Subject: New small-size league soccer robots

Hello,

We run a university team in the small-size robot soccer league. We need a new omnidirectional soccer robot, one that can drive in any direction without turning first. We want 16 a year: a full side plus spares. Budgets are middling: good parts where they win matches, nothing for show.

League rules first. The robot must pass a 180 mm round gauge. Seen from above, no more than 20% of the ball may lie inside its outline at any time while it holds or receives the ball. The ball is a golf ball, 42.7 mm and 46 g. We make the shell and pattern card ourselves (0.3 kg). Without them, please stay under 130 mm high and 2.7 kg.

On the field we need:
- 3.5 m/s in any direction, 5 m/s² forward and 4 m/s² sideways
- a flat shot of 6 m/s and a chip of 4 m, both adjustable in strength
- a 3.5 m/s pass received without bouncing off, and the ball kept while backing away

Robots ram each other. Reckon with 300 N on whatever stands foremost in the mouth, and on whatever holds the ball. We play indoors on carpet, which sheds fluff.

It must take our battery packs: 14.8 V, 2,200 mAh, 104 x 70 x 15.5 mm. A student should change one in a minute. Our software runs on a Raspberry Pi Compute Module 4 (55 x 40 mm, M2.5 holes on 48 x 33 mm). Students work on these robots, so anything above 60 V inside must fall below that within 30 seconds of losing power.

Our workshop has the usual lathes, mills, printers and cutters. Local firms do sheet metal, castings, mouldings, gears, springs, plating and circuit boards for us.

Regards,
The team's hardware lead

The designer's answer:

## What the match asks of the machine

With the shell, the robot may weigh 2.7 + 0.3 = 3.0 kg.

- Forward push: 3.0 × 5 = 15 N. Sideways: 3.0 × 4 = 12 N.
- Shot: 0.046 × 6² / 2 = 0.83 J in the ball.
- Pass: 0.046 × 3.5² / 2 = 0.28 J to absorb.
- Ball's blow on the kicker, with margin at 7 m/s: 0.32 N s in about 0.7 ms, a peak near 700 N.
- Ramming: 300 N on the front bar or the ball roller.

## Fitting everything inside 180 mm

| Choice | Taken | Alternative, and why it loses |
|---|---|---|
| Wheels | Four | Three: the two that drive forward need 15 / 1.73 = 8.7 N each, 0.24 N m on a 28 mm radius, over the motor drive's rated 0.21 |
| Front wheel bearing | 58° from the mouth | 45°: the tyres would come to 34 mm from the centre line, where the mouth's side plates reach 43.5 |
| Wheel drive | Internal gear | Direct: needs 0.136 N m from a motor rated 22 mN m/A × 3.4 A = 0.075 N m |
| Two kicker coils | Stacked | Side by side: two 24.6 mm coils need 49 mm, and the rear drive units leave 30 |
| Kicking energy | Capacitors at 200 V | Straight from the battery: 14.8 V / 1.65 Ω = 9 A, against 88 A |
| Battery | Flat on the deck | On edge: 68.5 + 70 = 138.5 mm high |

A 5 mm base and a 4 mm deck, 54 mm apart on six posts, form the chassis. Drives, kicker and capacitors lie between them; battery, mother board and core board lie on top. The highest point is a header on the upper board, at 115.4 mm.

## Wheels that roll sideways

Each 56 mm wheel carries 20 free rollers with rubber rings, on 2 mm steel pins trapped between body and cover. It turns on two 8 x 14 x 3.5 ceramic bearings on a fixed axle.

The flat 43 mm motor sits behind a milled mount. Its 18-tooth brass pinion runs inside a 58-tooth acetal ring of module 0.6, a ratio of 3.22. The axes are only 12 mm apart, so the motor's round body stays under the deck; only its terminal tab rises into a window there.

| Axis | Needs | Has |
|---|---|---|
| Wheel torque | 15 / 3.11 = 4.8 N, or 0.135 N m; sideways 12 / 2.47 = 4.9 N, or 0.136 | 0.21 N m rated, 0.35 peak |
| Wheel motor speed | 3.5 m/s along one wheel: 1,194 rpm × 3.22 = 3,850 rpm | 6,500 rpm idle |
| Ball roller | 0.046 × 5 = 0.23 N to drag the ball back at 5 m/s² | 0.02 N m / 6 mm = 3.3 N rated |
| Flat kick | 0.83 J in the ball | 100 N × 17.6 mm = 1.76 J before contact |

The tyres must grip with 4.9 / 7.4 = 0.66 of the load on each wheel, and more on those that acceleration unloads. Carpet decides that.

## Holding the ball without swallowing it

A silicone roller spins the ball back against the robot. It touches the ball 39° above its middle. Two opposed raised threads draw the ball to the centre. A 16 mm motor above the roller drives it through equal steel gears.

A rigid roller would throw a pass back, so the whole frame tilts 6° about a low axis. A soft sponge bears the dribbled ball; after 0.8° two firm foam pads take the pass; hard rubber ends the travel.

The tilt is limited by the rule. At 6° the ball reaches 10.5 mm into the outline, 19.1% of its area. At 8° it would be 11.8 mm and 22%.

In a collision, 300 N at the roller's middle gives 300 × 81 / 4 = 6,075 N mm in its 8 mm shaft, or 121 MPa. On the front bar (4.7 x 3 mm, 7075), 300 N gives 262 MPa if its screwed ends hold it rigidly. If they let it turn, it would be 557 MPa, beyond yield. That joint needs a test, and before it a sum of what its screws can hold; if they give, the bar must be deeper than 4.7 mm.

## Two kicks from one narrow space

The upper plunger carries a cranked head whose 48 mm bar meets the ball at mid-height. The lower one drives a finger along a channel in the base into a hinged, sloping flap, which lifts the ball. Both have 22 mm of stroke, rubber rings at the ends and a light return spring. Pulse length sets the strength.

The crank costs bending: 700 N at 33 mm from the plunger's axis is 23 N m. An M6 stud joins iron and aluminium, and an M6 screw holds the head. I estimate 320 MPa at the head's worst blend, still to be tested; its fatigue life under repeated blows must be worked out too.

## Making sixteen a year

At this number moulds don't pay, except a simple one to cast silicone on the roller's shaft. Shapes are therefore ones that a cutter reaches from few sides, with rounded inside corners.

| Pieces | Material | Process |
|---|---|---|
| Base, side plates, top frame, flap, kick head, chip striker, coil brackets | 7075-T6 | Milled, anodised |
| Motor mounts, pivot feet, baffle, motor cradle, damper block | 6061-T6 | Milled, anodised |
| Wheel bodies and covers | 7075-T6 | Turned, milled, hard anodised |
| Posts, spacers, wheel sleeves, rollers | 6061-T6 | Turned |
| Push rods, collars | 7075-T6 | Turned |
| Deck | Phenolic laminate | Milled |
| Guards | 42CrMo4 | Milled, nickel plated |
| Plungers | 11SMnPb30 | Turned, milled, ground, nickel plated |
| Axles, axle washers, roller shaft | Stainless 303 | Turned; the roller shaft also milled |
| Dribbler gears | Stainless 420 | Hobbed, hardened |
| Pinions; ring gears | Brass; acetal | Hobbed; milled and broached |
| Bobbins | Acetal | Turned, milled |
| Pivot and flap pins, slide bushes | Brass | Turned |
| Battery box, keeper, capacitor holders, switch stand | PA12 | Printed |
| Roller sleeve | Silicone | Cast on its shaft |
| Pads and buffers; hatch cover | Foam, NBR; PET | Laser cut |
| Springs | Spring steel | Coiled |
| Boards | FR4 | Etched and soldered |

Bought: motors, bearings, tyres, capacitors, battery, compute module, connectors and screws.

## 200 volts beside students

Two 2,200 µF capacitors hold 0.0044 × 200² / 2 = 88 J. They stand at the flanks behind steel guards. When the supply goes, 3 kΩ drains them to 60 V in 3,000 × 0.0044 × ln(200/60) = 16 s. A red lamp shows the charge. An unplugged capacitor would keep its charge, so before release each must get a drain of its own that brings it below 60 V within 30 s. Coil and capacitor plugs are of opposite sex, so they can't be swapped.

Ribbons rise from the wheel boards through deck windows to the mother board. The dribbler's leads leave in a slack bow, because that frame moves. The ball sensor's wires run through ducts in the side plates, past the wheels.

## Building it and opening it again

1. Build wheels onto their motor mounts, and the kicker between its brackets.
2. Join flap, pivot feet and dribbler into one mouth unit.
3. Screw kicker, mouth and drives to the base from below.
4. Add booster board, capacitors, guards and posts, then the deck with the battery box already screwed on from below.
5. Fit mother board, core board and battery.

The mouth comes off as a unit with eight screws, once its leads are unplugged and out of their clips. A battery needs one thumb screw, its keeper and three plugs.

## Check against the brief

| Target | Verdict |
|---|---|
| 180 mm gauge | Not shown: nominal sizes give 179.8 mm, and 179.9 with the flap swung up to its bumpers, but tolerances aren't added up yet; each robot has to be gauged. Missed when a chip misses the ball: it squeezes the flap's bumpers and swings the blade about 2 mm outside for an instant, so the flap must stop earlier |
| Ball cover 20% | Met while the ball is held: about 14%. While a pass is caught, to be tested: 19.1% at full tilt leaves only 0.35 mm of depth for the silicone's squeeze, which isn't counted; if it takes more, thicker stop pads must end the tilt sooner |
| Under 130 mm high | Met: 115.4 mm |
| Under 2.7 kg | Not shown: 2.2 kg is an estimate; the pieces' masses have to be added up, and a robot is to be weighed |
| 3.5 m/s | Met by calculation, at 59% of the motor's idle speed |
| 5 and 4 m/s² | Torque suffices; grip to be tested |
| 6 m/s shot, 4 m chip | To be tested |
| 3.5 m/s pass, ball kept while backing | To be tested |
| 300 N ramming | To be tested: the front bar's ends and the baffle's M1.6 screws are the tight places. The load on these screws must be worked out first, and their size raised if they fall short |
| Battery pack, compute module | Met for size: the pack's 70 x 15.5 mm has a bay of 72 x 17.1, and the module fits its board. The module is held by its two connectors alone, without screws; whether that survives ramming is to be tested, and the core board must get the M2.5 holes on 48 x 33 mm that it lacks |
| Battery change in a minute | To be tested |
| Below 60 V in 30 s | Met by calculation while the capacitors stay plugged in: 16 s. Missed for an unplugged one until it has its own drain |
| Middling cost | Not costed; parts and work must be priced before release |

These weak spots stay open:

- The gauge leaves 0.1 to 0.2 mm, so the shell must be cut away at the dribbler's gears and the rear tyres. The team has yet to say whether it can do that.
- Protection from carpet fluff is missed: wheels and gears have no seals against fluff and need regular cleaning. They must get shielded bearings and gear covers, with a narrower dribbler so that its cover still passes the gauge, unless the team agrees to the cleaning.
- The return springs have an estimated fatigue margin of only 1.2, which a life test has to prove.
- A ball wedged under the roller takes its motor above its rating.

That motor could then burn a hand, so before release the mother board must be made to cut its current when its thermistor reads too hot; the limit has to be found by test. The model still lacks both this cut-off and the capacitors' own drains.

design.py (build123d, millimetres) builds the pieces and their assembly, and ends with product, the parts list, where each made piece names the folder of its shop programs. Its other words: bodies: what moves as one, the first standing still; joins: how the copies of a body hold; joints: a tree, each at 0 in the pose drawn; stops: copies that meet at the end of a range; couples: gears, screws, belts and cables; followers: pushed along until they touch; rolls: how it runs on the floor; springs: their two ends; cables: drawn only; order: each copy with the way it comes from, and how far; show: about six seconds of the product at work; along: threaded on before the wire is fixed; bends: pressed aside as the other moves; yearly: how many are made in a year; spec: the ratings, loads, sizes and flows of such a product; drives: what moves each axis; tools: tool points with their payload. Part 1 of 4:

FILE: design.py
"""Four-wheel omnidirectional soccer robot of the small-size league, without its cover. The mouth looks along -y; +x is its left."""
import math

from build123d import *


def polar(r, angle, at=(0, 0)):
    return at[0] + r * math.cos(math.radians(angle)), at[1] + r * math.sin(math.radians(angle))


def turned(point, angle):
    return polar(point[1], angle + 90, polar(point[0], angle))


def both_sides(*points):
    return [(side * p[0], *p[1:]) for side in (1, -1) for p in points]


# Threads and fits
PITCH = {1.6: 0.35, 2: 0.4, 2.5: 0.45, 3: 0.5, 4: 0.7, 6: 1}
CLEAR = {1.6: 1.8, 2: 2.2, 2.5: 2.7, 3: 3.2, 4: 4.3, 6: 6.4}
SINK = 2.24  # ISO 10642 head, in screw diameters
DRILL_POINT = 0.3  # of a 118 degree drill, in diameters
LEAD_IN, SLIP, CLOSE_SLIP = 0.3, 0.05, 0.03
PRESS, DOWEL_GRIP, RING_GRIP = 0.03, 0.02, 0.01  # interference of turned pins, ground dowels and shafts, and bearing rings
INSERT_L, INSERT_WALL = 4, 0.5

# Chassis
BASE_R, BASE_T, BASE_Z = 87.5, 5, 5.5
BASE_TOP = BASE_Z + BASE_T
MOUTH_W, MOUTH_Y, HORN_X, HORN_Y = 75.4, -61, 48.2, -58
HORN_TIP = -77.8  # cut flat, as the horns are the hull's front when the dribbler is tilted back
NOTCH_W, NOTCH_R, NOTCH_FILLET = 51, 68, 4
CHANNEL_W, CHANNEL_DEPTH = 19, 3
POST_D, POST_L, POST_THREAD = 6, 54, 9
DECK_R, DECK_T = 86, 4
DECK_Z = BASE_TOP + POST_L
DECK_TOP = DECK_Z + DECK_T
DECK_FRONT, TONGUE_W, TONGUE_Y = -39, 60, -45.5
DECK_NOTCHES = [(67, -40, 26), (69, -23, 26.5)]  # front and rear: from the centre, and the two ends along the wheel
DECK_WINDOW, DECK_SLOT = (30, 60, -6, 21), (52, 60, -6, 19)  # over the motors: inner and outer edge, and the two ends; the front left one has the slot
DECK_HATCH = (26, 32, 7)  # width, length and middle of the opening over the booster
FLANK_ANGLE, FLANK_R, FLANK_HOLE = 7, 72, 23
FLANKS = both_sides(polar(FLANK_R, FLANK_ANGLE))
FLANK_POST, REAR_POST = (79, 21.3), (18, 80)
POSTS = both_sides(*[turned((FLANK_POST[0], s * FLANK_POST[1]), FLANK_ANGLE) for s in (-1, 1)], REAR_POST)
GUARD_CROWN, GUARD_BEAD, GUARD_BEAD_R, GUARD_THREAD = 10, (81.5, 15.7), 2.1, 7
GUARD_WALL, GUARD_HOLLOW = 1, 19.9  # at its crown, and the radius of its inside
GUARD_SCREWS = both_sides(*[turned((GUARD_BEAD[0], s * GUARD_BEAD[1]), FLANK_ANGLE) for s in (-1, 1)])
CAP_ANGLE, CAP_R, CAP_D, CAP_L, CAP_LUGS, CAP_LUG_H = 8.1, 69.9, 30, 50, 10, 3  # midway between two motors, lugs downward
CAP_LARGEST = (CAP_D + 1, CAP_L + 2)  # the catalogue's limits; such a can clears the rotors by 1.6, the stators by 1.1, the guard by 0.8 and the deck by 0.5
HOLDER_BORE, HOLDER_D, HOLDER_H, HOLDER_FLOOR, HOLDER_OPEN = CAP_LARGEST[0] + 0.3, 34, POST_L - 0.3, POST_L - CAP_LARGEST[1] - 0.5, 8.5
HOLDER_WINDOW, PRINT_PLAY = (16, 24, 27), 0.15  # window for a motor: width, height and middle
KEEL, KEEL_AT = (30, 17, 2.5, 3.2), -9  # the holder's foot in the base: length, width, depth and corner
SPINE_D, SPINE_AT, PEG = 6.4, -19.3, (3.2, 2.3)  # the holder's back: a screw holds its foot, and a peg in the deck its head
LUG_DUCT, LUG_WELL, HOLDER_THREAD = (3, 22, 2.4), (4, 3.2), 4.8  # ducts (width, length, depth) and wells (length, depth) that hide the 200 V lugs
SPINES = both_sides(polar(CAP_R + SPINE_AT, CAP_ANGLE))

# Wheels; their own z points outward from the plane of the rollers
WHEEL_D, WHEEL_R, ROLLERS = 56, 79, 20
AXLE_Z = WHEEL_D / 2
DRIVES = {"front left": (58, 1, -4), "rear left": (135, -1, -4), "rear right": (-135, 1, -4), "front right": (-58, -1, -4)}  # bearing from the mouth, hand, turn of the wheel
SET_BACK = {d: 3 * ("rear" in d) for d in DRIVES}  # along the wheel, away from the capacitor
SET_IN = {d: 0.8 * ("rear" in d) for d in DRIVES}  # toward the centre
TYRE_D, TYRE_BORE, TYRE_W = 11.5, 6.5, 2.6  # AS568-108 square ring
ROLLER_D, ROLLER_W, ROLLER_BORE, PIN_D, PIN_L = 8.5, 3.6, 2.1, 2, 6.3
ROLLER_R = (WHEEL_D - TYRE_D) / 2
ROLLER_ANGLES = [(k + 0.5) * 360 / ROLLERS for k in range(ROLLERS)]
RIM_D, RIM_FACE_D, RIM_BEVEL, COVER_T = 49.4, 45, 1.7, 4
PARTING, WEB_BACK, HUB_FRONT, HUB_D = PIN_D / 2, -6, 2.5, 16
COVER_FACE = PARTING + COVER_T
SLOT_W, SLOT_ROOT, SLOT_FLOOR = 4, 15.5, -6.2
SPOKE_W, WINDOW_R, WINDOW_FILLET, BOLT_R = 8, 13, 1.6, 13
CUP_D, CUP_DEPTH = 45, 4.2
WHEEL_BEARING, HUB_SHOULDER = (8, 14, 3.5), 12.6  # MR148
BALL_D, BALLS = 1.5, 16
MODULE, RING_TEETH, PINION_TEETH, BACKLASH = 0.6, 58, 18, 0.08
RING_D, RING_BORE, RING_W, PINION_W = 41, 33.8, 4, 4.4
RING_SCREW_R, RING_EAR, RING_NOTCH, RING_WELL, RING_SUNK, RING_THREAD = 21.3, 5.4, 8, 4, 1, 3.5  # four ears, screwed to spokes through notches in the cup
AXLE_HEAD, AXLE_THREAD, SLEEVE_D, WASHER_T = (10, 1.5), 9, 9.6, 1.2

# Drive units
MOUNT_FACE, MOUNT_T, MOUNT_W = 67.5, 7, 38
MOUNT_BACK = MOUNT_FACE - MOUNT_T
MOTOR_ANGLE = 55
MOTOR_AT = polar(MODULE * (RING_TEETH - PINION_TEETH) / 2, MOTOR_ANGLE)
EAR_TOP, EAR_IN, SADDLE, SADDLE_W = 23.7, 11, 15, 16.4
WAIST_W, WAIST = 31.6, (6, 13)  # half its straight length, and where it runs out
SPACER_GRID, SPACER_D, SPACER_L, SPACER_THREAD, EAR_BORE = (30, 40), 6, 22, 7.5, (5.2, 3.5)
SPACERS = [(sx * SPACER_GRID[0] / 2, sy * SPACER_GRID[1] / 2) for sx in (1, -1) for sy in (1, -1)]
FOOT_PITCH, MOUNT_THREAD, DOWEL_D, DOWEL_L = 17, 8, 3, 10
MOTOR_D, MOTOR_L, MOTOR_FLANGE, MOTOR_PILOT, MOTOR_TAB = 43, 18, 4, (16, 1.5), (19, 30.5, 1)
MOTOR_BOLTS, MOTOR_THREAD = [polar(11, a) for a in (30, 150, 270)], 6.5  # the face of 45-size flat motors: 3 x M3 on 22 round a 16 boss
MOTOR_TURN = 5  # the tab leans, so that the lowest screw clears the axle
PILOT_DEPTH = MOTOR_PILOT[1] + 0.2
SHAFT_D, SHAFT_FLAT, SHAFT_HOLE = 4, 0.5, 7.5
PINION_Z = WHEEL_R + WEB_BACK - 0.4 - PINION_W
MAGNET = (6, 2.5, 0.5)  # diameter, height, depth of its seat
BOARD_T = 1.6
DRIVER_FACE = MOUNT_BACK - SPACER_L
DRIVER_SIZE, DRIVER_MOTOR_SOCKET, DRIVER_BUS_SOCKET = (MOUNT_W, 2 * EAR_TOP), 16, 17.8

# Dribbler; y and z from its pivot
PIVOT = (-53.5, 18)
CHEEK_X, CHEEK_T = 38.5, 5
CHEEK_OUT = CHEEK_X + CHEEK_T
CHEEK_TOP, CHEEK_BOTTOM, CHEEK_FRONT, CHEEK_BACK, CHEEK_NECK, CHEEK_STEP = 42.5, -6.5, -23.8, 6, 1.3, 26.3
CHEEK_NOSE = -25.9  # the hull's front, drawn in to just ahead of the roller's gear
CHEEK_LEDGE = (2.8, 32.6, 1.5)  # on the rear edge: its tip, and how far it stands out
ROLLER_AT, GEAR_ANGLE = (-17.6, 20.5), 77  # roller and motor lie a little low, so that the hull covers under a fifth of the ball at any tilt
GEAR_MODULE, GEAR_TEETH, GEAR_W = 0.5, 30, 3
SPINNER_AT = polar(GEAR_MODULE * GEAR_TEETH, GEAR_ANGLE, ROLLER_AT)
SPINNER_D, SPINNER_L, SPINNER_PILOT, SPINNER_SHAFT = 16, 73.5, (6, 1), 13.5
SPINNER_BOLTS, CRADLE_BOLTS = [polar(5, a) for a in (150, 330)], both_sides((4.6, -4.6))
GEAR_X, GEAR_HUB = CHEEK_OUT + 0.3, (6.6, 0.5)  # the whole robot passes the league's 180 gauge
PIVOT_SCREW = (2.5, 4)  # set screw
ROLLER_BEARING, BEARING_LIP = (5, 10, 4), 8.5  # MR105
ROLLER_SEAT = ROLLER_BEARING[1] - RING_GRIP
CORE_D, NECK_D, SHAFT_END = 8, 6.2, 49
ANCHOR_D, ANCHOR_PITCH = 2, 48  # cross holes that the silicone fills
SLEEVE_L, SLEEVE_OD, BAND_D, BAND_W, BAND_PITCH, BAND_START, BAND_TURNS = 64, 12, 13.4, 4.5, 6.5, 9.25, 2.5  # the bands end between the flap's arms
RIB_PITCH, RIB_GROOVE, MIDDLE_RIBS, END_RIBS = 1.2, (0.7, 0.15), 11, 2  # groove: its diameter and depth
SENSOR_POCKET = (-5, -2.5, 14.5, 1.5)  # rear end, bottom, top, depth
BEAM_AT, BEAM_D, SENSOR_HOLES = (-21.3, 6.5), 3, {1.6: [(-19, 2.4), (-19, 10.4)], 1: [(-21.3, 3.8)]}
DUCT_D, DUCT_X, DUCT_LINER = 2, 3.3, (1.5, 10, 1)  # takes the sensor's wires past the wheel; its grommet's bore, length and what stands out
FRAME_T, FRAME_OUT, FRAME_SCREWS, FINE_THREAD = 3, 43.3, [CHEEK_NOSE + 2.3, -8.6], 4.4
FRAME_BAR, FRAME_FILLET = 4.7, 1.6
TOP_SCREW_X = 41
BAFFLE_Y, BAFFLE_T, BAFFLE_W, BAFFLE_H, BAFFLE_FOOT = -5.9, 5, 77.4, 21.3, 6.2
BAFFLE_RECESS, BAFFLE_HOLES, BAFFLE_HOLE_D = (63, 2), both_sides((27.75, 9.6), (27.75, 19)), 2
CRADLE_T, CRADLE_LIP, CRADLE_W, CRADLE_UP, CRADLE_DOWN, CRADLE_RIM, SPINNER_HOLE = 3, 2.8, 13, 8.2, 9, -4.5, 4.5
CRADLE_TOP_W = 11  # it tapers to pass the corner of the frame
LEAD_SLOT, GROMMET_BORE, GROMMET_L = 7, 5, 7.5  # open at the top, so that the motor's leads drop in with their plugs on
DAMPER_BACK, DAMPER_H, DAMPER_SCREWS = -38, 5, both_sides((24.7, -41))
SPONGE, SPONGE_NOTCH, SPONGE_PRELOAD = (5, 13, DAMPER_H), 44, 0.3  # soft: it alone bears the ball that is dribbled, with under 4 N
SPONGE_SEAT = PIVOT[0] + BAFFLE_Y + BAFFLE_T + SPONGE[1] - SPONGE_PRELOAD
CATCH_PAD, CATCH_PAD_X = (16.5, 12, DAMPER_H), 11.6
REST_PAD, REST_PAD_Y = (5, 10, 1.5), -65
STOP_PAD, STOP_PAD_X = (6, DAMPER_H, 3), 25.8  # hard rubber at the end of the tilt, for collisions
TILT = 6  # the ball goes 3.8 back

# Pivot feet and chip flap
SIDE_PLAY = 0.2
UPRIGHT_T, UPRIGHT_H, UPRIGHT_BACK = 5, 23, 8.8
UPRIGHT_X = CHEEK_X - SIDE_PLAY - UPRIGHT_T
FOOT_IN, FOOT_T, FOOT_Y, FOOT_SCREWS = 19, 5, (-6.9, 17), [(x, y) for x in (23.2, 30.2) for y in (-2.5, 12)]
PIVOT_PIN, FLAP_PIN, PIN_PLAY = (7, 8), 4.5, 0.1  # pivot pin: its end in the foot, and its journal
SPRING_HOLE, SPARE_HOLE = (5.8, 13.6, 2.5), (-1.5, 17, 3)
PIVOT_GROOVE, FLAP_PIN_HEAD = (6.2, 2.6), (5.3, 1)
HINGE = (-65, 30)
ARM_T, ARM_R, ARM_BACK, ARM_HOLE = 4.5, 3.3, 4, (1.8, -6.2, 2)
FLAP_W = 2 * (UPRIGHT_X - SIDE_PLAY)
BLADE_TIP, BLADE_EDGE, BLADE_TOP, BLADE_FILLET = (-9.2, -25.1), 0.7, (-3.8, -19.3), 2
HEEL_GAP, HEEL_PAD, HEEL_PAD_X, HEEL_POCKET = 3, (6, 8, 3), 14.6, (6.8, 3.5, 2.1)  # foam under the base lets the blade give way to a pass; pocket: width, depth, corner
TAIL_ANGLE, TAIL_ROOT, TAIL_L, TAIL_UNDER, TAIL_T = 58, 8, 21, -2, (3.7, 2.4)  # behind the roller; thickness at root and tip
FLAP_SWING, BUMPER, BUMPER_REACH = 30, (9, 8, 5), 16  # length, height and width; a chip that misses the ball squeezes the pair by 40% at most, with 210 N each
LEDGE_W, LEDGE_Z = BUMPER[2] + SIDE_PLAY, 15.2  # the bumper's seat on the foot, and its underside
ANCHOR_X, ANCHOR_NECK, ANCHOR_L = 25, (1.7, 0.8), (8, 12)  # the flap spring's pins on the left: inner end, neck's place and width, lengths
FLAP_SPRING_WIRE, FLAP_SPRING_D, FLAP_SPRING_COILS, FLAP_SPRING_FREE = 0.25, 3, 18, 9.8  # free length inside the hooks
HOOKS = [Vector(ANCHOR_X + ANCHOR_NECK[0], y + hole[0], z + hole[1]) for (y, z), hole in ((HINGE, ARM_HOLE), ((PIVOT[0], BASE_TOP), SPRING_HOLE))]
HOOK_WAY = (HOOKS[1] - HOOKS[0]).normalized()
FLAP_SPRING_ENDS = (HOOKS[0] + HOOK_WAY * ARM_HOLE[2] / 2, HOOKS[1] - HOOK_WAY * SPRING_HOLE[2] / 2)
FLAP_SPRING_L = (FLAP_SPRING_ENDS[1] - FLAP_SPRING_ENDS[0]).length  # between the pins; its hooks reach on round their necks

# Kicker
COIL_Z, STROKE = (21, 46), 22  # chip below, flat kick above; the buffers give up to 2.4 more
BRACKET_W, BRACKET_T, BRACKET_TOP, BRACKET_FOOT, BRACKET_HEAD, BRACKET_BORE = 38, 8, 56, 15.5, 11.5, 16
BRACKET_NECK, BRACKET_THREAD = (33, 16, 21), 6.5  # narrower beside the rear rotors: width, and the heights between which it narrows
TOE, TOE_SCREW = (6.5, 10.5, 12), 11  # width, length and height of the toes that take the plungers' blows
COIL_FRONT, COIL_L, FLANGE_D, FLANGE_T, BARREL_D, SPIGOT_L = -1, 46, 24.6, (4.5, 1.5), 15.6, (BRACKET_T, 2)  # the spigots are the plunger's bushes, backed by the brackets
WINDING_D, WRAP_D, WINDING_L = 23.7, 24.3, COIL_L - sum(FLANGE_T)
WIRE_SLOT = (2, 0.9)  # width and depth: the start wire climbs in it past the layers; the end wire returns along the side, under the wrap
TAG, TAG_ROOT, TAGS = (1.3, 10), 9, [(-3, 3), (3, 3)]  # solder pins in the front flange, where wire and lead meet: hole and length
TAG_KNURL, MAGNET_WIRE = 1.4, 0.6
KEY, KEY_R, KEY_OUT = (2, 6), 10.2, 2.5  # a grooved pin in the bracket keeps each bobbin from turning
LEAD_CLIP, LEAD_CLIP_REACH = (3.4, 6, 0.7), 6  # bore, width and wall; from its screw to the leads
BRACKETS_Y = (COIL_FRONT - BRACKET_T / 2, COIL_FRONT + COIL_L + BRACKET_T / 2)
PLUNGER_BORE, PLUNGER_D, IRON_L, END_THREAD, SEAT, IRON_FLATS = 13, 12.9, 46, 9, 1, (11, 7)  # flats: across and length
ROD_THREAD, STUD_L = (6, 15), 24  # at 11 kN of preload the rod's joints stay shut under a ball at the bar's end, 23 N m
BUFFER, COLLAR = (22, 16.5, 6), (22, 4)
HEAD_BACK = COIL_FRONT - BRACKET_T - BUFFER[2]
COLLAR_Y = COIL_FRONT + COIL_L + BRACKET_T + BUFFER[2] + STROKE
ROD_L = COLLAR_Y - HEAD_BACK + 2 * SEAT - IRON_L
SPRING_WIRE, SPRING_D, SPRING_COILS, SPRING_FREE = 0.9, 15.3, 6.75, 40  # 2 N at rest; at full stroke 9.3 N and 3.2 short of solid
SPRING_Y = COIL_FRONT + COIL_L + SPIGOT_L[1]
SPRING_L = COLLAR_Y - SPRING_Y
CHIP_LEG, KICK_LEG = (6, 6.9), (8, 8)  # thickness, and height over the axis
KICK_W, KICK_REACH, KICK_BAR, KICK_LOW = 48, 38.5, 5, -29  # the ball seats up to 22 off the middle; the striker stops 1.2 short of the bar's root
KICK_ARM_W, KICK_ARM, WING_FILLET = 22, (-17.4, -13.2), 3
KICK_DIP, KICK_RAMP, WING_BACK = 1.8, (-26, -30.2), -24  # its front dips to pass under the roller, and is as wide as the bar there
CHIP_REACH, FINGER_T = 32, 3
GUIDE_AT, GUIDE_D, GUIDE_L, GUIDE_SEAT = (8, sum(COIL_Z) / 2), 3, 40, 6

# Battery and boards
HATCH_COVER = (70, 102, 0.5)  # the pack slides on it, and it keeps fingers off the booster
PACK, PACK_FRONT, PACK_Z = (70, 104, 15.5), DAMPER_BACK + 2, DECK_TOP + HATCH_COVER[2]  # 1.6 is free above, for swelling
PACK_REAR = PACK_FRONT + PACK[1]
MAT, MAT_SQUEEZE = (18, 8, 3), 0.8  # between the keeper and the pack
KEEPER, KEEPER_NUT = (22, 11, 10), (5.6, 4.2, 1.5)  # the stop behind the pack; its nut's body, shank and their height
KEEPER_AT = (0, PACK_REAR + MAT[2] - MAT_SQUEEZE + KEEPER[1] / 2)
KEEPER_PEG, THUMB_SCREW = (7.5, 3.2, 2.5), (3, 16, 12, 2.5)  # peg: place, hole and length; screw: thread, length and head
BOX_IN, BOX_OUT, BOX_Y, BOX_H, ROOF_T = 36, 39.5, (-31.8, 55), 19.2, 1.6
BOX_LIP, LIP_BLEND = (-39.3, 9.5), 0.8
BOX_WINDOWS = [(-27.6, -5.7, 4.7, 14.7), (10, 39.7, 4.7, 14.7), (43.2, 51, 5, 17)]
LUG_H, LUG_BLEND, LUGS = 5, 2, [(37.5, 44, -39.3, -31), (38, 50.4, -1.6, 5.2), (38, 44, 43, 53.3)]
LUG_SCREWS = both_sides((40.7, -35.5), (46.5, 1.8), (40.5, 48.2))
BOSS_D, BOSS_H, RAIL_T = 7, 5.5, 3
STACK, STACK_SPACER = both_sides((31, -35.5), (15, 30.5)), 8
MOTHER_Z = DECK_TOP + BOX_H + BOSS_H
MOTHER_TOP = MOTHER_Z + BOARD_T
CORE_Z = MOTHER_TOP + STACK_SPACER
CORE_TOP = CORE_Z + BOARD_T
MOTHER_EDGE = 42
MOTHER_OUTLINE = [(52.5, -40), (52.5, -31.5), (MOTHER_EDGE, -31.5), (MOTHER_EDGE, 60), (47, 65), (47, 72.8), (43.2, 76.2), (34.2, 76.2), (27.5, 69.5)]
MOTHER_EARS, EAR_HOLE = both_sides((47.5, -35.5), (38.5, 71.5)), 3.2
CORE_OUTLINE = [(38.5, -40), (38.5, -7.5), (35, -7.5), (35, 34.5)]
BOOSTER_OUTLINE = [(11.3, -32), (11.3, -22.5), (25, -22.5), (27.5, -18), (27.5, 18), (13, 32.5), (13, 37.5)]  # both sides of its 200 V half
BOOSTER_TAIL = [(17, 41.5), (17, 74.5), (-33.5, 74.5), (-33.5, 57)]  # the charger's half
BOOSTER_LIFT = 3  # on nylon spacers in front
BOOSTER_SLOT, BUSH, WASHER = (4, 5.6), (6, 3.8, BOARD_T + 0.1), (6, 0.5)  # its rear end slides on bushes, as the brackets nod by 0.4 at a kick; foot, neck and the neck's length
BOOSTER_Z = BRACKET_TOP + BOOSTER_LIFT
TRANSFORMER, TRANSFORMER_AT = (22.5, 16.5, 8.5), (-20.2, 65.2)  # under the booster
BOOSTER_SCREWS, BOOSTER_SLIDES = [both_sides((BRACKET_HEAD, y)) for y in BRACKETS_Y]
MODULE_AT, MODULE_SIZE, MODULE_HOLES, MODULE_LIFT, MODULE_T = (0.2, 2.8), (55, 40), (48, 33), 1.5, 1.2  # Raspberry Pi CM4
MODULE_PLUGS = [(-2.5, -17), (-2.5, 17)]  # Hirose DF40, 100 ways
MODULE_PLUG, MODULE_SOCKET = (21, 1.8, 1.1), (22.6, 3, 1.4)
PROCESSOR_AT = (-3.2, 1.6)
RADIO_AT, RADIO_CARD, RADIO_SOCKET, RADIO_DEPTH, RADIO_LIFT = (8, 9), (22, 30, 0.8), (22, 8.7, 3.2), 4, 1.5  # M.2 2230 key E under the core board
CARD_PORT, PIGTAIL_AT = (7, -28), (22, -27)  # U.FL sockets on the card and on the core board
MODULE_CHIPS = [(-19.8, 1.3, 10, 14.5), (2.3, -13, 13, 11.5), (-14.5, -13.5, 7, 7), (20, 6, 6, 6)]
MODULE_CRYSTAL, MODULE_CRYSTALS = (2.5, 2), [(-21.5, -7.4), (14.8, 6.8), (25.3, 5.2), (-19.5, 18.3)]
SOCKET, SOCKET_PITCH = (3.8, 6.5, 2.5), 1.5  # Molex Pico-Lock with its plug: width beside the ways, length and height
WAYS = {"beam": 4, "spare": 5, "bus": 6, "phases": 7, "hall": 8}  # each kind of lead latches only in its own socket
SOCKET_X = SOCKET[1] / 2 + 0.7 - MOTHER_EDGE
BUS_SOCKETS = {"front left": -22, "front right": -6.5, "rear right": 9, "booster": 24.5, "rear left": 40}  # under the right edge
TOP_SOCKETS = {"beam": -18, "dribbler": -2, "hall": 15.4}
BOOSTER_SOCKET_AT = (-19.4, 15)
XT30, XT30_NOSE, XT30_PIN, POWER_PITCH = (10.2, 5.2), (8.8, 3.8, 6), 2, 5  # the live side of each pair is the female half, so they can't be swapped
COIL_MOUTH, CAP_MOUTH = (18, -23), (28, 4.5)  # side entry under the booster's edges: with the deck off, the plugs lie open from above
COIL_PAIR, CAP_PAIR = (8, 8.05, 13.5), (9, 13.1, 6.5)  # from the mouth: the socket's body, its legs, and the plug's body
PACK_SOCKET, PACK_SOCKET_Y, PACK_SOCKETS, XH_PITCH = (11.5, 6.1), 63.7, {5: -13, 2: -26}, 2.5  # JST XH under the rear edge, by ways: cell taps and thermistor
BATTERY_PLUG_AT, BATTERY_PLUG, PLUG_CORNER = (24.5, 59), (14.5, 7.5, 10, 8.5), 2  # width, socket's length, plug's length, height
BULLET = (3.5, 6, 7.2)  # its contacts: diameter, length and pitch
SWITCH_AT, SWITCH, SWITCH_LEGS, SWITCH_KNOB, SWITCH_TRAVEL = (-36.8, 44), (6.7, 12.7, 5.6), 6.5, (4, 4, 4), 2.2
LEG_PITCH, LEG_PAD = 4.7, (2, 3)  # the switch's legs
LINKS, LINK_WAYS, LINK_BASE, LINK_PIN, HEADER_PITCH = [(0, -35.7), (0, 31)], 6, 2.5, 1, 2.54
LINK_TIP = (0.7, 0.6)  # what is left of its 1.4 stroke: the core board presses each pin in by 0.8
CORNER_SOCKETS, FRONT_SOCKET_AT, SIDE_SOCKET_AT = {2: (40, -31), 5: (-37, -31.6)}, (-20.5, -28.5), (34, 5.5)  # corner sockets by their ways
EDGE_SOCKETS = {"service": (MOTHER_EDGE - 2.6, -19.5), "spare": (MOTHER_EDGE - 3.6, 27)}  # under the left edge
CLIP, CLIPS = (7, 7, 2.2, 0.35), both_sides((32, -34.5))  # width, length, height and wall of the sensor leads' clips under the deck
AERIAL_AT, BUZZER_AT, FAN_AT, HAT_AT, PORT_AT = (29, -19.7), (-32.8, -20.4), (33, -11.8), (14, -35.3), (-32.7, -30.2)
BATTERY_LEG, BATTERY_LEGS = 2.8, [(BATTERY_PLUG_AT[0] + s * BULLET[2] / 2, BATTERY_PLUG_AT[1] - 1.5) for s in (-1, 1)]
POWER_LEG, POWER_LEGS = 1.9, both_sides(*[p for s in (-1, 1) for p in ((COIL_MOUTH[0] + s * POWER_PITCH / 2, COIL_MOUTH[1] + COIL_PAIR[1]),
                                                                         (CAP_MOUTH[0] - CAP_PAIR[1], CAP_MOUTH[1] + s * POWER_PITCH / 2))])
AERIAL_HOLES, AERIAL_LEGS = (1.5, 1.7), [(AERIAL_AT[0] + x, AERIAL_AT[1] + y) for x, y in both_sides((HEADER_PITCH, HEADER_PITCH), (HEADER_PITCH, -HEADER_PITCH))]

DOWN, UP = (Align.CENTER, Align.CENTER, Align.MAX), (Align.CENTER, Align.CENTER, Align.MIN)


# Features that many pieces share; each cuts down from the places that are open when it is called
def bore(d, depth, lead_in=0):
    Cylinder(d / 2, depth, align=DOWN, mode=Mode.SUBTRACT)
    if lead_in:
        Cone(d / 2, d / 2 + lead_in, lead_in, align=DOWN, mode=Mode.SUBTRACT)


def drilled(d, depth):
    bore(d, depth)
    with Locations((0, 0, -depth)):
        Cone(0, d / 2, DRILL_POINT * d, align=DOWN, mode=Mode.SUBTRACT)


def tapped(d, depth):
    bore(d, depth)
    drilled(d - PITCH[d], depth + 1.5 * PITCH[d])


def countersunk(d, depth):
    bore(CLEAR[d], depth, (SINK * d - CLEAR[d]) / 2)


def outline(corners, plane=Plane.XY):
    """A closed sketch through corners (x, y) or (x, y, radius)."""
    with BuildSketch(plane) as sketch:
        Polygon(*[c[:2] for c in corners], align=None)
        for x, y, radius in (c for c in corners if len(c) == 3):
            fillet(sketch.vertices().sort_by_distance((x, y, 0))[0], radius)
    return sketch.sketch


def mirrored(half):
    return half + [(-c[0], *c[1:]) for c in reversed(half)]


def block(x0, x1, y0, y1, z0, z1, mode=Mode.ADD):
    with Locations(((x0 + x1) / 2, (y0 + y1) / 2, (z0 + z1) / 2)):
        Box(abs(x1 - x0), abs(y1 - y0), abs(z1 - z0), mode=mode)


def spun(profile):
    """Revolves a profile of (diameter, z) about z."""
    revolve(outline([(d / 2, *rest) for d, *rest in profile], Plane.XZ), Axis.Z)


def step(d, z0, z1, start=0, end=0):
    """The outside of one diameter, with a chamfer at either end."""
    return [(d - 2 * start, z0)] * bool(start) + [(d, z0 + start), (d, z1 - end)] + [(d - 2 * end, z1)] * bool(end)


def round_corners(sketch, inner, outer):
    """Rounds every inside and every outside corner of a plate's rim."""
    face = sketch.faces()[0]
    hollow = lambda v: sum(face.is_inside((*polar(0.2, a, (v.X, v.Y)), 0)) for a in range(5, 360, 30)) > 6
    corners = [(tuple(v), inner if hollow(v) else outer) for v in face.outer_wire().vertices()]
    for at, radius in corners:
        fillet(sketch.vertices().sort_by_distance(at)[0], radius)


def gear(module, teeth, tip, root, thinner):
    """Involute teeth of 20 degrees between two radii, one of them on the x axis."""
    pitch = module * teeth / 2
    base = pitch * math.cos(math.radians(20))
    involute = lambda r: math.sqrt(max(r / base, 1) ** 2 - 1) - math.acos(min(base / r, 1))
    half = lambda r: math.degrees((math.pi * module / 2 - thinner) / (2 * pitch) + involute(pitch) - involute(r))
    foot = max(base, root)
    flank = [foot, (2 * foot + tip) / 3, tip]
    with BuildLine() as tooth:
        for side in (-1, 1):
            ThreePointArc(*[polar(r, side * half(r)) for r in flank])
            if foot > root:
                Line(polar(root, side * half(foot)), polar(foot, side * half(foot)))
        RadiusArc(polar(tip, half(tip)), polar(tip, -half(tip)), tip)
        RadiusArc(polar(root, 360 / teeth - half(foot)), polar(root, half(foot)), root)
    return Face(Wire([edge.rotate(Axis.Z, k * 360 / teeth) for k in range(teeth) for edge in tooth.edges()]))


def spur(module, teeth, backlash):
    return gear(module, teeth, module * (teeth / 2 + 1), module * (teeth / 2 - 1.25), backlash)


def d_bore(d):
    with BuildSketch() as sketch:
        Circle(d / 2)
        with Locations((d - SHAFT_FLAT, 0)):
            Rectangle(d, d, mode=Mode.SUBTRACT)
    return sketch.sketch


def lead_slot(plane):
    """From the dribbler motor's axis upward."""
    with BuildSketch(plane) as sketch:
        with Locations((0, SPINNER_D / 2)):
            SlotCenterToCenter(SPINNER_D, LEAD_SLOT, rotation=90)
    return sketch.sketch


def flat_on_shaft(d, z0, z1):
    block(d / 2 - SHAFT_FLAT, d, -d, d, z0, z1, Mode.SUBTRACT)


def on_floor(drive, along, out):
    """A place in plan: along a wheel toward its flank, and out from the robot's centre."""
    bearing, hand, _ = DRIVES[drive]
    return turned((hand * along, -out), bearing)


def flank(side, z, r=CAP_R, angle=CAP_ANGLE):
    return Rot(0, 0, 90 - side * (90 - angle)) * Pos(r, 0, z)


def under_mount(drive, along=0):
    return on_floor(drive, MOTOR_AT[0] - SET_BACK[drive] + along, MOUNT_FACE - MOUNT_T / 2 - SET_IN[drive])


MOUNT_SCREWS = [under_mount(d, s * FOOT_PITCH / 2) for d in DRIVES for s in (1, -1)]
MOUNT_DOWELS = [under_mount(d) for d in DRIVES]
FEET_SCREWS = both_sides(*[(x, PIVOT[0] + y) for x, y in FOOT_SCREWS])
BRACKET_SCREWS = both_sides(*[(BRACKET_FOOT, y + out * reach) for y, out in zip(BRACKETS_Y, (-1, 1)) for reach in (0, TOE_SCREW)])


# Chassis
def make_base_plate():
    with BuildPart() as part:
        with BuildSketch() as plan:
            Circle(BASE_R)
            with Locations((0, MOUTH_Y - 20)):
                Rectangle(MOUTH_W, 40, mode=Mode.SUBTRACT)
            with Locations(*both_sides((HORN_X + 20, HORN_Y - 20))):
                Rectangle(40, 40, mode=Mode.SUBTRACT)
            with Locations((0, HORN_TIP - 20)):
                Rectangle(2 * BASE_R, 40, mode=Mode.SUBTRACT)
            for name, back in SET_BACK.items():
                with Locations(Pos(on_floor(name, -back / 2, NOTCH_R - SET_IN[name] + 20)) * Rot(0, 0, DRIVES[name][0])):
                    Rectangle(NOTCH_W + back, 40, mode=Mode.SUBTRACT)
            round_corners(plan, NOTCH_FILLET, 1)
        extrude(amount=BASE_T)
        block(-CHANNEL_W / 2, CHANNEL_W / 2, -BASE_R, BASE_R, BASE_T - CHANNEL_DEPTH, BASE_T, Mode.SUBTRACT)
        with Locations(*[Pos(*p) * Rot(180, 0, 0) for p in POSTS + MOUNT_SCREWS + FEET_SCREWS + BRACKET_SCREWS + SPINES]):
            countersunk(3, BASE_T)
        with Locations(*[Pos(*p) * Rot(180, 0, 0) for p in GUARD_SCREWS]):
            countersunk(2, BASE_T)
        with Locations(*[(*p, BASE_T) for p in MOUNT_DOWELS]):
            bore(DOWEL_D - DOWEL_GRIP, BASE_T, LEAD_IN)
        with BuildSketch(Plane.XY.offset(BASE_T)):
            with Locations(*[flank(side, 0, CAP_R + KEEL_AT) for side in (1, -1)]):
                RectangleRounded(*KEEL[:2], KEEL[3])
        extrude(amount=-KEEL[2], mode=Mode.SUBTRACT)
        with BuildSketch():
            with Locations(*both_sides((HEEL_PAD_X, MOUTH_Y - HEEL_GAP))):
                RectangleRounded(HEEL_POCKET[0], 2 * HEEL_PAD[1], HEEL_POCKET[2])
        extrude(amount=HEEL_POCKET[1], mode=Mode.SUBTRACT)
    return part.part


def make_deck():
    with BuildPart() as part:
        with BuildSketch() as plan:
            Circle(DECK_R)
            with Locations((0, DECK_FRONT - 30)):
                Rectangle(2 * DECK_R, 60, mode=Mode.SUBTRACT)
            with Locations((0, TONGUE_Y + 10)):
                Rectangle(TONGUE_W, 20)
            for name, (bearing, hand, _) in DRIVES.items():
                out, a, b = DECK_NOTCHES["rear" in name]
                with Locations(Pos(on_floor(name, (a + b) / 2, out + 20)) * Rot(0, 0, bearing)):
                    Rectangle(b - a, 40, mode=Mode.SUBTRACT)
            round_corners(plan, 2.5, 2)
            for name, (bearing, hand, _) in DRIVES.items():
                inner, outer, start, end = DECK_SLOT if name == "front left" else DECK_WINDOW
                outer, start = outer - SET_IN[name], start - SET_BACK[name]
                with Locations(Pos(on_floor(name, (start + end) / 2, (inner + outer) / 2)) * Rot(0, 0, bearing)):
                    RectangleRounded(end - start, outer - inner, 2.5, mode=Mode.SUBTRACT)
            with Locations((0, DECK_HATCH[2])):
                RectangleRounded(*DECK_HATCH[:2], 4, mode=Mode.SUBTRACT)
            with Locations(*FLANKS):
                Circle(FLANK_HOLE / 2, mode=Mode.SUBTRACT)
        extrude(amount=DECK_T)
        with Locations(*[(*p, DECK_T) for p in POSTS]):
            countersunk(3, DECK_T)
        with Locations(*[(*p, DECK_T) for p in GUARD_SCREWS]):
            countersunk(2, DECK_T)
        with Locations(*[(*p, DECK_T) for p in LUG_SCREWS + DAMPER_SCREWS]):
            bore(CLEAR[2.5], DECK_T)
        with Locations((*KEEPER_AT, DECK_T)):
            bore(KEEPER_NUT[1], DECK_T)
            with Locations((KEEPER_PEG[0], 0)):
                bore(KEEPER_PEG[1], DECK_T)
        with Locations(*[Pos(*p) * Rot(180, 0, 0) for p in SPINES]):
            bore(*PEG, LEAD_IN)
    return part.part


def pillar(d, length, thread, depth):
    with BuildPart() as part:
        spun([(0, 0), *step(d, 0, length, LEAD_IN, LEAD_IN), (0, length)])
        with Locations(Rot(180, 0, 0), Pos(0, 0, length)):
            tapped(thread, depth)
    return part.part


def make_post():
    return pillar(POST_D, POST_L, 3, POST_THREAD)


def make_guard():
    """Its origin is under the deck's round hole; +x points out of the robot."""
    bead, crown = (GUARD_BEAD[0] - FLANK_R, GUARD_BEAD[1]), BASE_R - FLANK_R
    shoulder = (math.sqrt(BASE_R ** 2 - (GUARD_CROWN / 2) ** 2) - FLANK_R, GUARD_CROWN / 2)
    outside, inside = polar(GUARD_BEAD_R, 20, bead), polar(GUARD_BEAD_R, 200, bead)
    flip = lambda p: (p[0], -p[1])
    with BuildPart() as part:
        with BuildSketch():
            with BuildLine():
                ThreePointArc(flip(shoulder), (crown, 0), shoulder)
                Line(flip(inside), inside)
                for side in (tuple, flip):
                    Line(side(shoulder), side(outside))
                    ThreePointArc(side(outside), side(polar(GUARD_BEAD_R, 110, bead)), side(inside))
            make_face()
            with Locations((crown - GUARD_WALL - GUARD_HOLLOW, 0)):
                Circle(GUARD_HOLLOW, mode=Mode.SUBTRACT)
        extrude(amount=POST_L)
        with Locations(*[place for p in (bead, flip(bead)) for place in (Pos(*p) * Rot(180, 0, 0), Pos(*p, POST_L))]):
            tapped(2, GUARD_THREAD)
    return part.part


def make_capacitor_holder():
    """Its origin is on the base's top; it is open toward the guard, and has a window for each motor."""
    (length, w, sunk, corner), to_motor = KEEL, 90 + (DRIVES["rear left"][0] - DRIVES["front left"][0]) / 2
    peg = PEG[0] - 2 * PRINT_PLAY
    with BuildPart() as part:
        with BuildSketch(Plane.XY.offset(-sunk)):
            with Locations((KEEL_AT, 0)):
                RectangleRounded(length - 2 * PRINT_PLAY, w - 2 * PRINT_PLAY, corner)
        extrude(amount=sunk + HOLDER_FLOOR)
        chamfer(part.edges().group_by(Axis.Z)[0], LEAD_IN)
        Cylinder(HOLDER_D / 2, HOLDER_H, align=UP)
        with Locations((SPINE_AT, 0)):
            Cylinder(SPINE_D / 2, HOLDER_H, align=UP)
            Cylinder(peg / 2, HOLDER_H + PEG[1], align=UP)
        chamfer(part.edges().group_by(Axis.Z)[-1], 0.5)
        with Locations((0, 0, HOLDER_H)):
            bore(HOLDER_BORE, HOLDER_H - HOLDER_FLOOR, LEAD_IN)
        block(HOLDER_OPEN, HOLDER_D, -HOLDER_D, HOLDER_D, 0, HOLDER_H, Mode.SUBTRACT)
        for side in (1, -1):
            with BuildSketch(Plane.YZ.rotated((0, 0, side * to_motor))):
                with Locations((0, HOLDER_WINDOW[2])):
                    RectangleRounded(*HOLDER_WINDOW[:2], 3)
            extrude(amount=HOLDER_D, mode=Mode.SUBTRACT)
            near, far = side * (CAP_LUGS - LUG_DUCT[0]) / 2, side * (CAP_LUGS + LUG_DUCT[0]) / 2
            block(-LUG_DUCT[1], 0, near, far, HOLDER_FLOOR - LUG_DUCT[2], HOLDER_FLOOR, Mode.SUBTRACT)
            block(-LUG_WELL[0] / 2, LUG_WELL[0] / 2, near, far, HOLDER_FLOOR - LUG_WELL[1], HOLDER_FLOOR, Mode.SUBTRACT)
        with Locations(Pos(SPINE_AT, 0, -sunk) * Rot(180, 0, 0)):
            bore(3 + 2 * INSERT_WALL, HOLDER_THREAD)
    return part.part


# Wheel
def roller_slots():
    with BuildSketch() as sketch:
        with PolarLocations(SLOT_ROOT + 8, ROLLERS, ROLLER_ANGLES[0]):
            SlotOverall(16, SLOT_W)
    return sketch.sketch


def wheel_windows(inner):
    with BuildSketch() as sketch:
        Circle(WINDOW_R)
        Circle(inner, mode=Mode.SUBTRACT)
        with PolarLocations(0, 2, 0, 180):
            Rectangle(RIM_D, SPOKE_W, mode=Mode.SUBTRACT)
        fillet([v for v in sketch.vertices() if math.hypot(v.X, v.Y) > HUB_D / 2], WINDOW_FILLET)
    return sketch.sketch


def pin_groove():
    """The pins bear on the flats of its inner wall; its round outer wall stops their ends."""
    with BuildSketch() as sketch:
        Circle(math.hypot(ROLLER_R + (PIN_D + SLIP) / 2, PIN_L / 2 - PIN_D / 10))
        RegularPolygon(ROLLER_R - (PIN_D + SLIP) / 2, ROLLERS, major_radius=False, mode=Mode.SUBTRACT)
    return sketch.sketch


def wheel_body_profile():
    seat, width, back = WHEEL_BEARING[1] - RING_GRIP, WHEEL_BEARING[2], WEB_BACK - CUP_DEPTH
    return [(RING_D + 2 * LEAD_IN, back), *step(CUP_D, back, WEB_BACK, LEAD_IN), (RIM_D, WEB_BACK + RIM_BEVEL), (RIM_D, PARTING),
            *step(HUB_D - SLIP, PARTING, HUB_FRONT, 0, 0.2), (seat + 0.4, HUB_FRONT), (seat, HUB_FRONT - 0.2), (seat, HUB_FRONT - width),
            (HUB_SHOULDER, HUB_FRONT - width), (HUB_SHOULDER, WEB_BACK + width), (seat, WEB_BACK + width), (seat, WEB_BACK + LEAD_IN),
            (seat + 2 * LEAD_IN, WEB_BACK), (RING_D, WEB_BACK), (RING_D, back + LEAD_IN)]


def make_wheel_body():
    with BuildPart() as part:
        spun(wheel_body_profile())
        extrude(roller_slots().moved(Pos(0, 0, SLOT_FLOOR)), PARTING - SLOT_FLOOR, mode=Mode.SUBTRACT)
        extrude(wheel_windows(HUB_D / 2 + 0.2).moved(Pos(0, 0, WEB_BACK)), PARTING - WEB_BACK, mode=Mode.SUBTRACT)
        extrude(pin_groove().moved(Pos(0, 0, PARTING)), -PIN_D, mode=Mode.SUBTRACT)
        with Locations((0, 0, PARTING)), PolarLocations(BOLT_R, 4):
            bore(3, PARTING - WEB_BACK)
        with Locations(Pos(0, 0, WEB_BACK) * Rot(180, 0, 0)), PolarLocations(RING_SCREW_R, 4):
            Box(RING_NOTCH, RING_NOTCH, CUP_DEPTH, align=UP, mode=Mode.SUBTRACT)
            tapped(1.6, RING_THREAD)
    return part.part


def wheel_cover_profile():
    return [(HUB_D + 2 * LEAD_IN, 0), (RIM_D, 0), (RIM_D, COVER_T - RIM_BEVEL), (RIM_FACE_D, COVER_T), (HUB_D, COVER_T), (HUB_D, LEAD_IN)]


def make_wheel_cover():
    with BuildPart() as part:
        spun(wheel_cover_profile())
        extrude(roller_slots(), COVER_T, mode=Mode.SUBTRACT)
        extrude(wheel_windows(HUB_D / 2 - 2), COVER_T, mode=Mode.SUBTRACT)
        with Locations((0, 0, COVER_T)), PolarLocations(BOLT_R, 4):
            bore(CLEAR[3], COVER_T)
    return part.part


def make_roller():
    with BuildPart() as part:
        Cylinder(ROLLER_D / 2, ROLLER_W)
        Cylinder(ROLLER_D / 2, TYRE_W, mode=Mode.SUBTRACT)
        Cylinder(TYRE_BORE / 2, TYRE_W)
        Cylinder(ROLLER_BORE / 2, ROLLER_W, mode=Mode.SUBTRACT)
    return part.part


def ring_gaps():
    return gear(MODULE, RING_TEETH, MODULE * (RING_TEETH / 2 + 1.25), RING_BORE / 2, -BACKLASH)


def make_ring_gear():
    """The cup centres it, and the screws in its ears carry the torque."""
    with BuildPart() as part:
        with BuildSketch() as plan:
            Circle((RING_D - 2 * SLIP) / 2)
            with PolarLocations(0, 2, 0, 180):
                SlotCenterToCenter(2 * RING_SCREW_R, RING_EAR)
            fillet([v for v in plan.vertices() if math.hypot(v.X, v.Y) < RING_D / 2 and v.X * v.Y], 1.1)
        extrude(amount=RING_W)
        extrude(ring_gaps(), RING_W, dir=(0, 0, 1), mode=Mode.SUBTRACT)
        with Locations(Rot(180, 0, 0)), PolarLocations(RING_SCREW_R, 4):
            over_head = RING_SUNK - (RING_WELL - SINK * 1.6) / 2
            bore(RING_WELL, over_head)
            with Locations((0, 0, -over_head)):
                bore(CLEAR[1.6], RING_W, (RING_WELL - CLEAR[1.6]) / 2)
    return part.part

def make_pinion():
    with BuildPart() as part:
        extrude(spur(MODULE, PINION_TEETH, BACKLASH), PINION_W, dir=(0, 0, 1))
        extrude(d_bore(SHAFT_D - DOWEL_GRIP), PINION_W, mode=Mode.SUBTRACT)
    return part.part


AXLE_L = WHEEL_R + HUB_FRONT - MOUNT_BACK - PILOT_DEPTH - 0.4
INNER_SLEEVE_L = WHEEL_R + WEB_BACK - MOUNT_FACE
MIDDLE_SLEEVE_L = HUB_FRONT - WEB_BACK - 2 * WHEEL_BEARING[2]


def axle_profile():
    """Its head lies sunk under the motor's boss."""
    d, face = WHEEL_BEARING[0], MOUNT_T - PILOT_DEPTH
    return [*step(AXLE_HEAD[0], 0, AXLE_HEAD[1], LEAD_IN), *step(d + PRESS, AXLE_HEAD[1], face - 0.6), *step(d, face - 0.2, AXLE_L, 0, LEAD_IN)]


def make_axle():
    with BuildPart() as part:
        spun([(0, 0), *axle_profile(), (0, AXLE_L)])
        with Locations((0, 0, AXLE_L)):
            tapped(4, AXLE_THREAD)
    return part.part


def tube(outer, inner, length):
    with BuildPart() as part:
        Cylinder(outer / 2, length, align=UP)
        Cylinder(inner / 2, length, align=UP, mode=Mode.SUBTRACT)
    return part.part


def make_inner_sleeve():
    return tube(SLEEVE_D, WHEEL_BEARING[0] + 0.1, INNER_SLEEVE_L)


def make_middle_sleeve():
    return tube(SLEEVE_D, WHEEL_BEARING[0] + 0.1, MIDDLE_SLEEVE_L)


def make_axle_washer():
    return tube(SLEEVE_D, CLEAR[4], WASHER_T)


# Drive unit
def motor_mount(hand):
    """Its origin is on the axle at the motor's side; z points to the wheel."""
    x, y = MOTOR_AT
    floor = BASE_TOP - AXLE_Z - y
    waist = [(MOUNT_W / 2, -WAIST[1], 2), (WAIST_W / 2, -WAIST[0], 4), (WAIST_W / 2, WAIST[0], 4), (MOUNT_W / 2, WAIST[1], 2)]
    half = [(MOUNT_W / 2, floor), *waist, (MOUNT_W / 2, EAR_TOP, 2), (EAR_IN, EAR_TOP, 2), (SADDLE_W / 2, SADDLE, 3.5)]
    with BuildPart() as part:
        extrude(outline(mirrored(half), Plane((x, y, 0))), MOUNT_T, dir=(0, 0, 1))
        with Locations((x, y, MOUNT_T)):
            bore(SHAFT_HOLE, MOUNT_T)
            with Locations(*[turned(p, MOTOR_TURN) for p in MOTOR_BOLTS]):
                countersunk(3, MOUNT_T)
            with Locations(*SPACERS):
                bore(CLEAR[2.5], MOUNT_T)
                bore(*EAR_BORE)
        with Locations(Pos(x, y) * Rot(180, 0, 0)):
            bore(MOTOR_PILOT[0], PILOT_DEPTH, LEAD_IN)
        with Locations(Rot(180, 0, 0)):
            bore(WHEEL_BEARING[0], MOUNT_T)
            bore(AXLE_HEAD[0] + 0.4, PILOT_DEPTH + AXLE_HEAD[1])
        with Locations(Pos(x, y + floor, MOUNT_T / 2) * Rot(90, 0, 0)):
            drilled(DOWEL_D + 0.1, DOWEL_L - BASE_T + 1)
            with GridLocations(FOOT_PITCH, 0, 2, 1):
                tapped(3, MOUNT_THREAD)
        if hand < 0:
            mirror(about=Plane.YZ, mode=Mode.REPLACE)
    return part.part


def make_motor_mount_a():
    return motor_mount(1)


def make_motor_mount_b():
    return motor_mount(-1)


def make_board_spacer():
    return pillar(SPACER_D, SPACER_L, 2.5, SPACER_THREAD)


def bare_board(shape, holes):
    with BuildPart() as part:
        extrude(shape, BOARD_T, dir=(0, 0, 1))
        for d, places in holes:
            with Locations(*[(*p, BOARD_T) for p in places]):
                bore(d, BOARD_T)
    return part.part


def board_outline(half, radius):
    return outline(mirrored([(*p, radius) for p in half]))


def make_driver_board():
    w, h = DRIVER_SIZE
    return bare_board(board_outline([(w / 2, -h / 2), (w / 2, h / 2)], 2), [(CLEAR[2.5], SPACERS)])


# Dribbler
def side_plate(hand):
    """Its origin is on the pivot at the inner face."""
    (rear, low, high, depth), (tip, level, ledge) = SENSOR_POCKET, CHEEK_LEDGE
    corners = [(CHEEK_FRONT, CHEEK_BOTTOM, 5), (CHEEK_BACK, CHEEK_BOTTOM, 5), (CHEEK_BACK, 14, 20), (tip - ledge, level - 0.8, 1.6), (tip, level), (CHEEK_NECK, CHEEK_TOP),
               (CHEEK_NOSE, CHEEK_TOP), (CHEEK_NOSE, CHEEK_STEP), (CHEEK_FRONT, CHEEK_STEP - 3, 3.5)]
    inside, outside = (lambda p: Pos(0, *p) * Rot(0, -90, 0)), (lambda p: Pos(CHEEK_T, *p) * Rot(0, 90, 0))
    with BuildPart() as part:
        extrude(outline(corners, Plane.YZ), CHEEK_T, dir=(1, 0, 0))
        pocket = [(CHEEK_NOSE, low), (rear, low, 1.6), (rear, high, 1.6), (CHEEK_NOSE, high)]
        extrude(outline(pocket, Plane.YZ.offset(CHEEK_T)), depth, dir=(-1, 0, 0), mode=Mode.SUBTRACT)
        with Locations(inside((0, 0))):
            bore(PIVOT_PIN[1], CHEEK_T, LEAD_IN)
        with Locations(inside(ROLLER_AT)):
            bore(BEARING_LIP, CHEEK_T)
            bore(ROLLER_SEAT, ROLLER_BEARING[2], 0.2)
        if hand > 0:
            with Locations(inside(SPINNER_AT)):
                bore(SPINNER_HOLE, CHEEK_T)
                bore(SPINNER_PILOT[0], SPINNER_PILOT[1] + 0.2)
        else:
            extrude(lead_slot(Plane.YZ.shift_origin((0, *SPINNER_AT))), CHEEK_T, mode=Mode.SUBTRACT)
        with Locations(*[outside((SPINNER_AT[0] + y, SPINNER_AT[1] + z)) for y, z in (SPINNER_BOLTS if hand > 0 else CRADLE_BOLTS)]):
            countersunk(1.6, CHEEK_T)
        with Locations(inside(BEAM_AT)):
            bore(BEAM_D, CHEEK_T)
        for d, places in SENSOR_HOLES.items():
            with Locations(*map(outside, places)):
                drilled(d, depth + 2)
        with Locations(Pos(DUCT_X, CHEEK_BACK, BEAM_AT[1]) * Rot(-90, 0, 0)):
            drilled(DUCT_D, CHEEK_BACK - rear + 0.5)
        with Locations(*[(TOP_SCREW_X - CHEEK_X, y, CHEEK_TOP) for y in (*FRAME_SCREWS, BAFFLE_Y + BAFFLE_T / 2)]):
            tapped(1.6, FINE_THREAD)
        if hand < 0:
            mirror(about=Plane.YZ, mode=Mode.REPLACE)
    return part.part


def make_left_side_plate():
    return side_plate(1)


def make_right_side_plate():
    return side_plate(-1)


def make_top_frame():
    inner, bar, end = CHEEK_X + 0.1, CHEEK_NOSE + FRAME_BAR, BAFFLE_Y - 0.1
    with BuildPart() as part:
        extrude(outline(mirrored([(FRAME_OUT, CHEEK_NOSE, 2), (FRAME_OUT, end), (inner, end), (inner, bar, FRAME_FILLET)])), FRAME_T, dir=(0, 0, 1))
        with Locations(*both_sides(*[(TOP_SCREW_X, y, FRAME_T) for y in FRAME_SCREWS])):
            countersunk(1.6, FRAME_T)
    return part.part


def make_baffle():
    w, depth = BAFFLE_RECESS
    half = [(CHEEK_OUT, 0), (CHEEK_OUT, BAFFLE_FOOT), (BAFFLE_W / 2, BAFFLE_FOOT), (BAFFLE_W / 2, BAFFLE_H, 2.5)]
    with BuildPart() as part:
        extrude(outline(mirrored(half), Plane.XZ), BAFFLE_T, dir=(0, 1, 0))
        recess = mirrored([(w / 2, -depth), (w / 2, depth, depth + 0.1)])
        extrude(outline(recess, Plane.XY.offset(BAFFLE_FOOT)), BAFFLE_H, dir=(0, 0, 1), mode=Mode.SUBTRACT)
        with Locations(*[Pos(x, 0, z) * Rot(90, 0, 0) for x, z in BAFFLE_HOLES]):
            bore(BAFFLE_HOLE_D, BAFFLE_T)
        with Locations(*both_sides((TOP_SCREW_X, BAFFLE_T / 2, BAFFLE_FOOT))):
            countersunk(1.6, BAFFLE_FOOT)
    return part.part


def make_motor_cradle():
    """Its origin is on the motor's axis at the side plate."""
    with BuildPart() as part:
        extrude(outline(mirrored([(CRADLE_W / 2, -CRADLE_DOWN, 1), (CRADLE_W / 2, CRADLE_RIM), (CRADLE_TOP_W / 2, CRADLE_UP, 1)])), CRADLE_T + CRADLE_LIP, dir=(0, 0, 1))
        block(-CRADLE_W, CRADLE_W, CRADLE_RIM, CRADLE_W, CRADLE_T, CRADLE_T + CRADLE_LIP, Mode.SUBTRACT)
        with Locations((0, 0, CRADLE_T + CRADLE_LIP)):
            bore(SPINNER_D + 0.1, CRADLE_LIP)
        extrude(lead_slot(Plane.XY), CRADLE_T, mode=Mode.SUBTRACT)
        with Locations(*[(*p, CRADLE_T) for p in CRADLE_BOLTS]):
            bore(1.6, CRADLE_T)
    return part.part


def dribbler_shaft_profile():
    d, half = ROLLER_BEARING[0], SLEEVE_L / 2
    return [*step(d, -CHEEK_X - ROLLER_BEARING[2], -CHEEK_X, LEAD_IN), *step(NECK_D, -CHEEK_X, -half), *step(CORE_D, -half, half),
            *step(NECK_D, half, CHEEK_X), *step(d, CHEEK_X, CHEEK_OUT - 0.5), *step(d - CLOSE_SLIP, CHEEK_OUT, SHAFT_END, 0, LEAD_IN)]


def anchors(mode):
    with Locations(*[(0, 0, s * ANCHOR_PITCH / 2) for s in (1, -1)]):
        Cylinder(ANCHOR_D / 2, CORE_D + 1, rotation=(0, 90, 0), mode=mode)


def make_dribbler_shaft():
    profile = dribbler_shaft_profile()
    with BuildPart() as part:
        spun([(0, profile[0][1]), *profile, (0, SHAFT_END)])
        flat_on_shaft(ROLLER_BEARING[0] - CLOSE_SLIP, GEAR_X, SHAFT_END)
        anchors(Mode.SUBTRACT)
    return part.part


def make_dribbler_sleeve():
    """Two opposed raised threads draw the ball to the finely ribbed middle."""
    root, (groove, depth) = SLEEVE_OD / 2 - 0.5, RIB_GROOVE
    ribs = [(k - (MIDDLE_RIBS - 1) / 2) * RIB_PITCH for k in range(MIDDLE_RIBS)] + [s * (SLEEVE_L / 2 - (k + 1) * RIB_PITCH) for s in (1, -1) for k in range(END_RIBS)]
    with BuildPart() as band:
        with BuildLine() as path:
            Helix(BAND_PITCH, BAND_PITCH * BAND_TURNS, root, center=(0, 0, BAND_START))
        with BuildSketch(Plane.XZ):
            with Locations((root, BAND_START)):
                Rectangle(BAND_D / 2 - root, BAND_W, align=(Align.MIN, Align.CENTER))
        sweep(path=path.line, is_frenet=True)
    with BuildPart() as part:
        Cylinder(SLEEVE_OD / 2, SLEEVE_L, rotation=(0, 0, 40))
        with Locations(*[(0, 0, z) for z in ribs]):
            Torus((SLEEVE_OD + groove) / 2 - depth, groove / 2, rotation=(0, 0, 40), mode=Mode.SUBTRACT)
        add(band.part, rotation=(0, 0, 180))
        add(band.part.mirror(Plane.XY), rotation=(0, 0, 180))
        Cylinder(CORE_D / 2, SLEEVE_L, mode=Mode.SUBTRACT)
        anchors(Mode.ADD)
    return part.part


def dribbler_gear(shaft, hub):
    """Hardened; its D bore carries the torque, and retaining compound holds it against the end of the shaft's flat."""
    with BuildPart() as part:
        extrude(spur(GEAR_MODULE, GEAR_TEETH, BACKLASH / 2), GEAR_W, dir=(0, 0, 1))
        if hub:
            Cylinder(GEAR_HUB[0] / 2, GEAR_W + hub, align=UP)
        extrude(d_bore(shaft), GEAR_W + hub, mode=Mode.SUBTRACT)
    return part.part


def make_motor_gear():
    return dribbler_gear(SHAFT_D, 0)


def make_roller_gear():
    return dribbler_gear(ROLLER_BEARING[0], GEAR_HUB[1])


def make_damper_block():
    half = [(SPONGE_NOTCH / 2, SPONGE_SEAT - TONGUE_Y, 2.1), (SPONGE_NOTCH / 2, 0), (TONGUE_W / 2, 0, 1), (TONGUE_W / 2, DAMPER_BACK - TONGUE_Y, 1)]
    with BuildPart() as part:
        extrude(outline(mirrored(half)), DAMPER_H, dir=(0, 0, 1))
        with Locations(*[(x, y - TONGUE_Y, DAMPER_H) for x, y in DAMPER_SCREWS]):
            bore(2.5, DAMPER_H)
    return part.part


def pad(size, corner=0.5):
    with BuildPart() as part:
        with BuildSketch():
            RectangleRounded(*size[:2], corner)
        extrude(amount=size[2])
    return part.part


def make_sponge():
    return pad(SPONGE)


def make_catch_pad():
    return pad(CATCH_PAD)


def make_heel_pad():
    return pad(HEEL_PAD, HEEL_POCKET[2])


def make_stop_pad():
    return pad(STOP_PAD)


def make_rest_pad():
    return pad(REST_PAD)


def make_battery_mat():
    return pad(MAT)
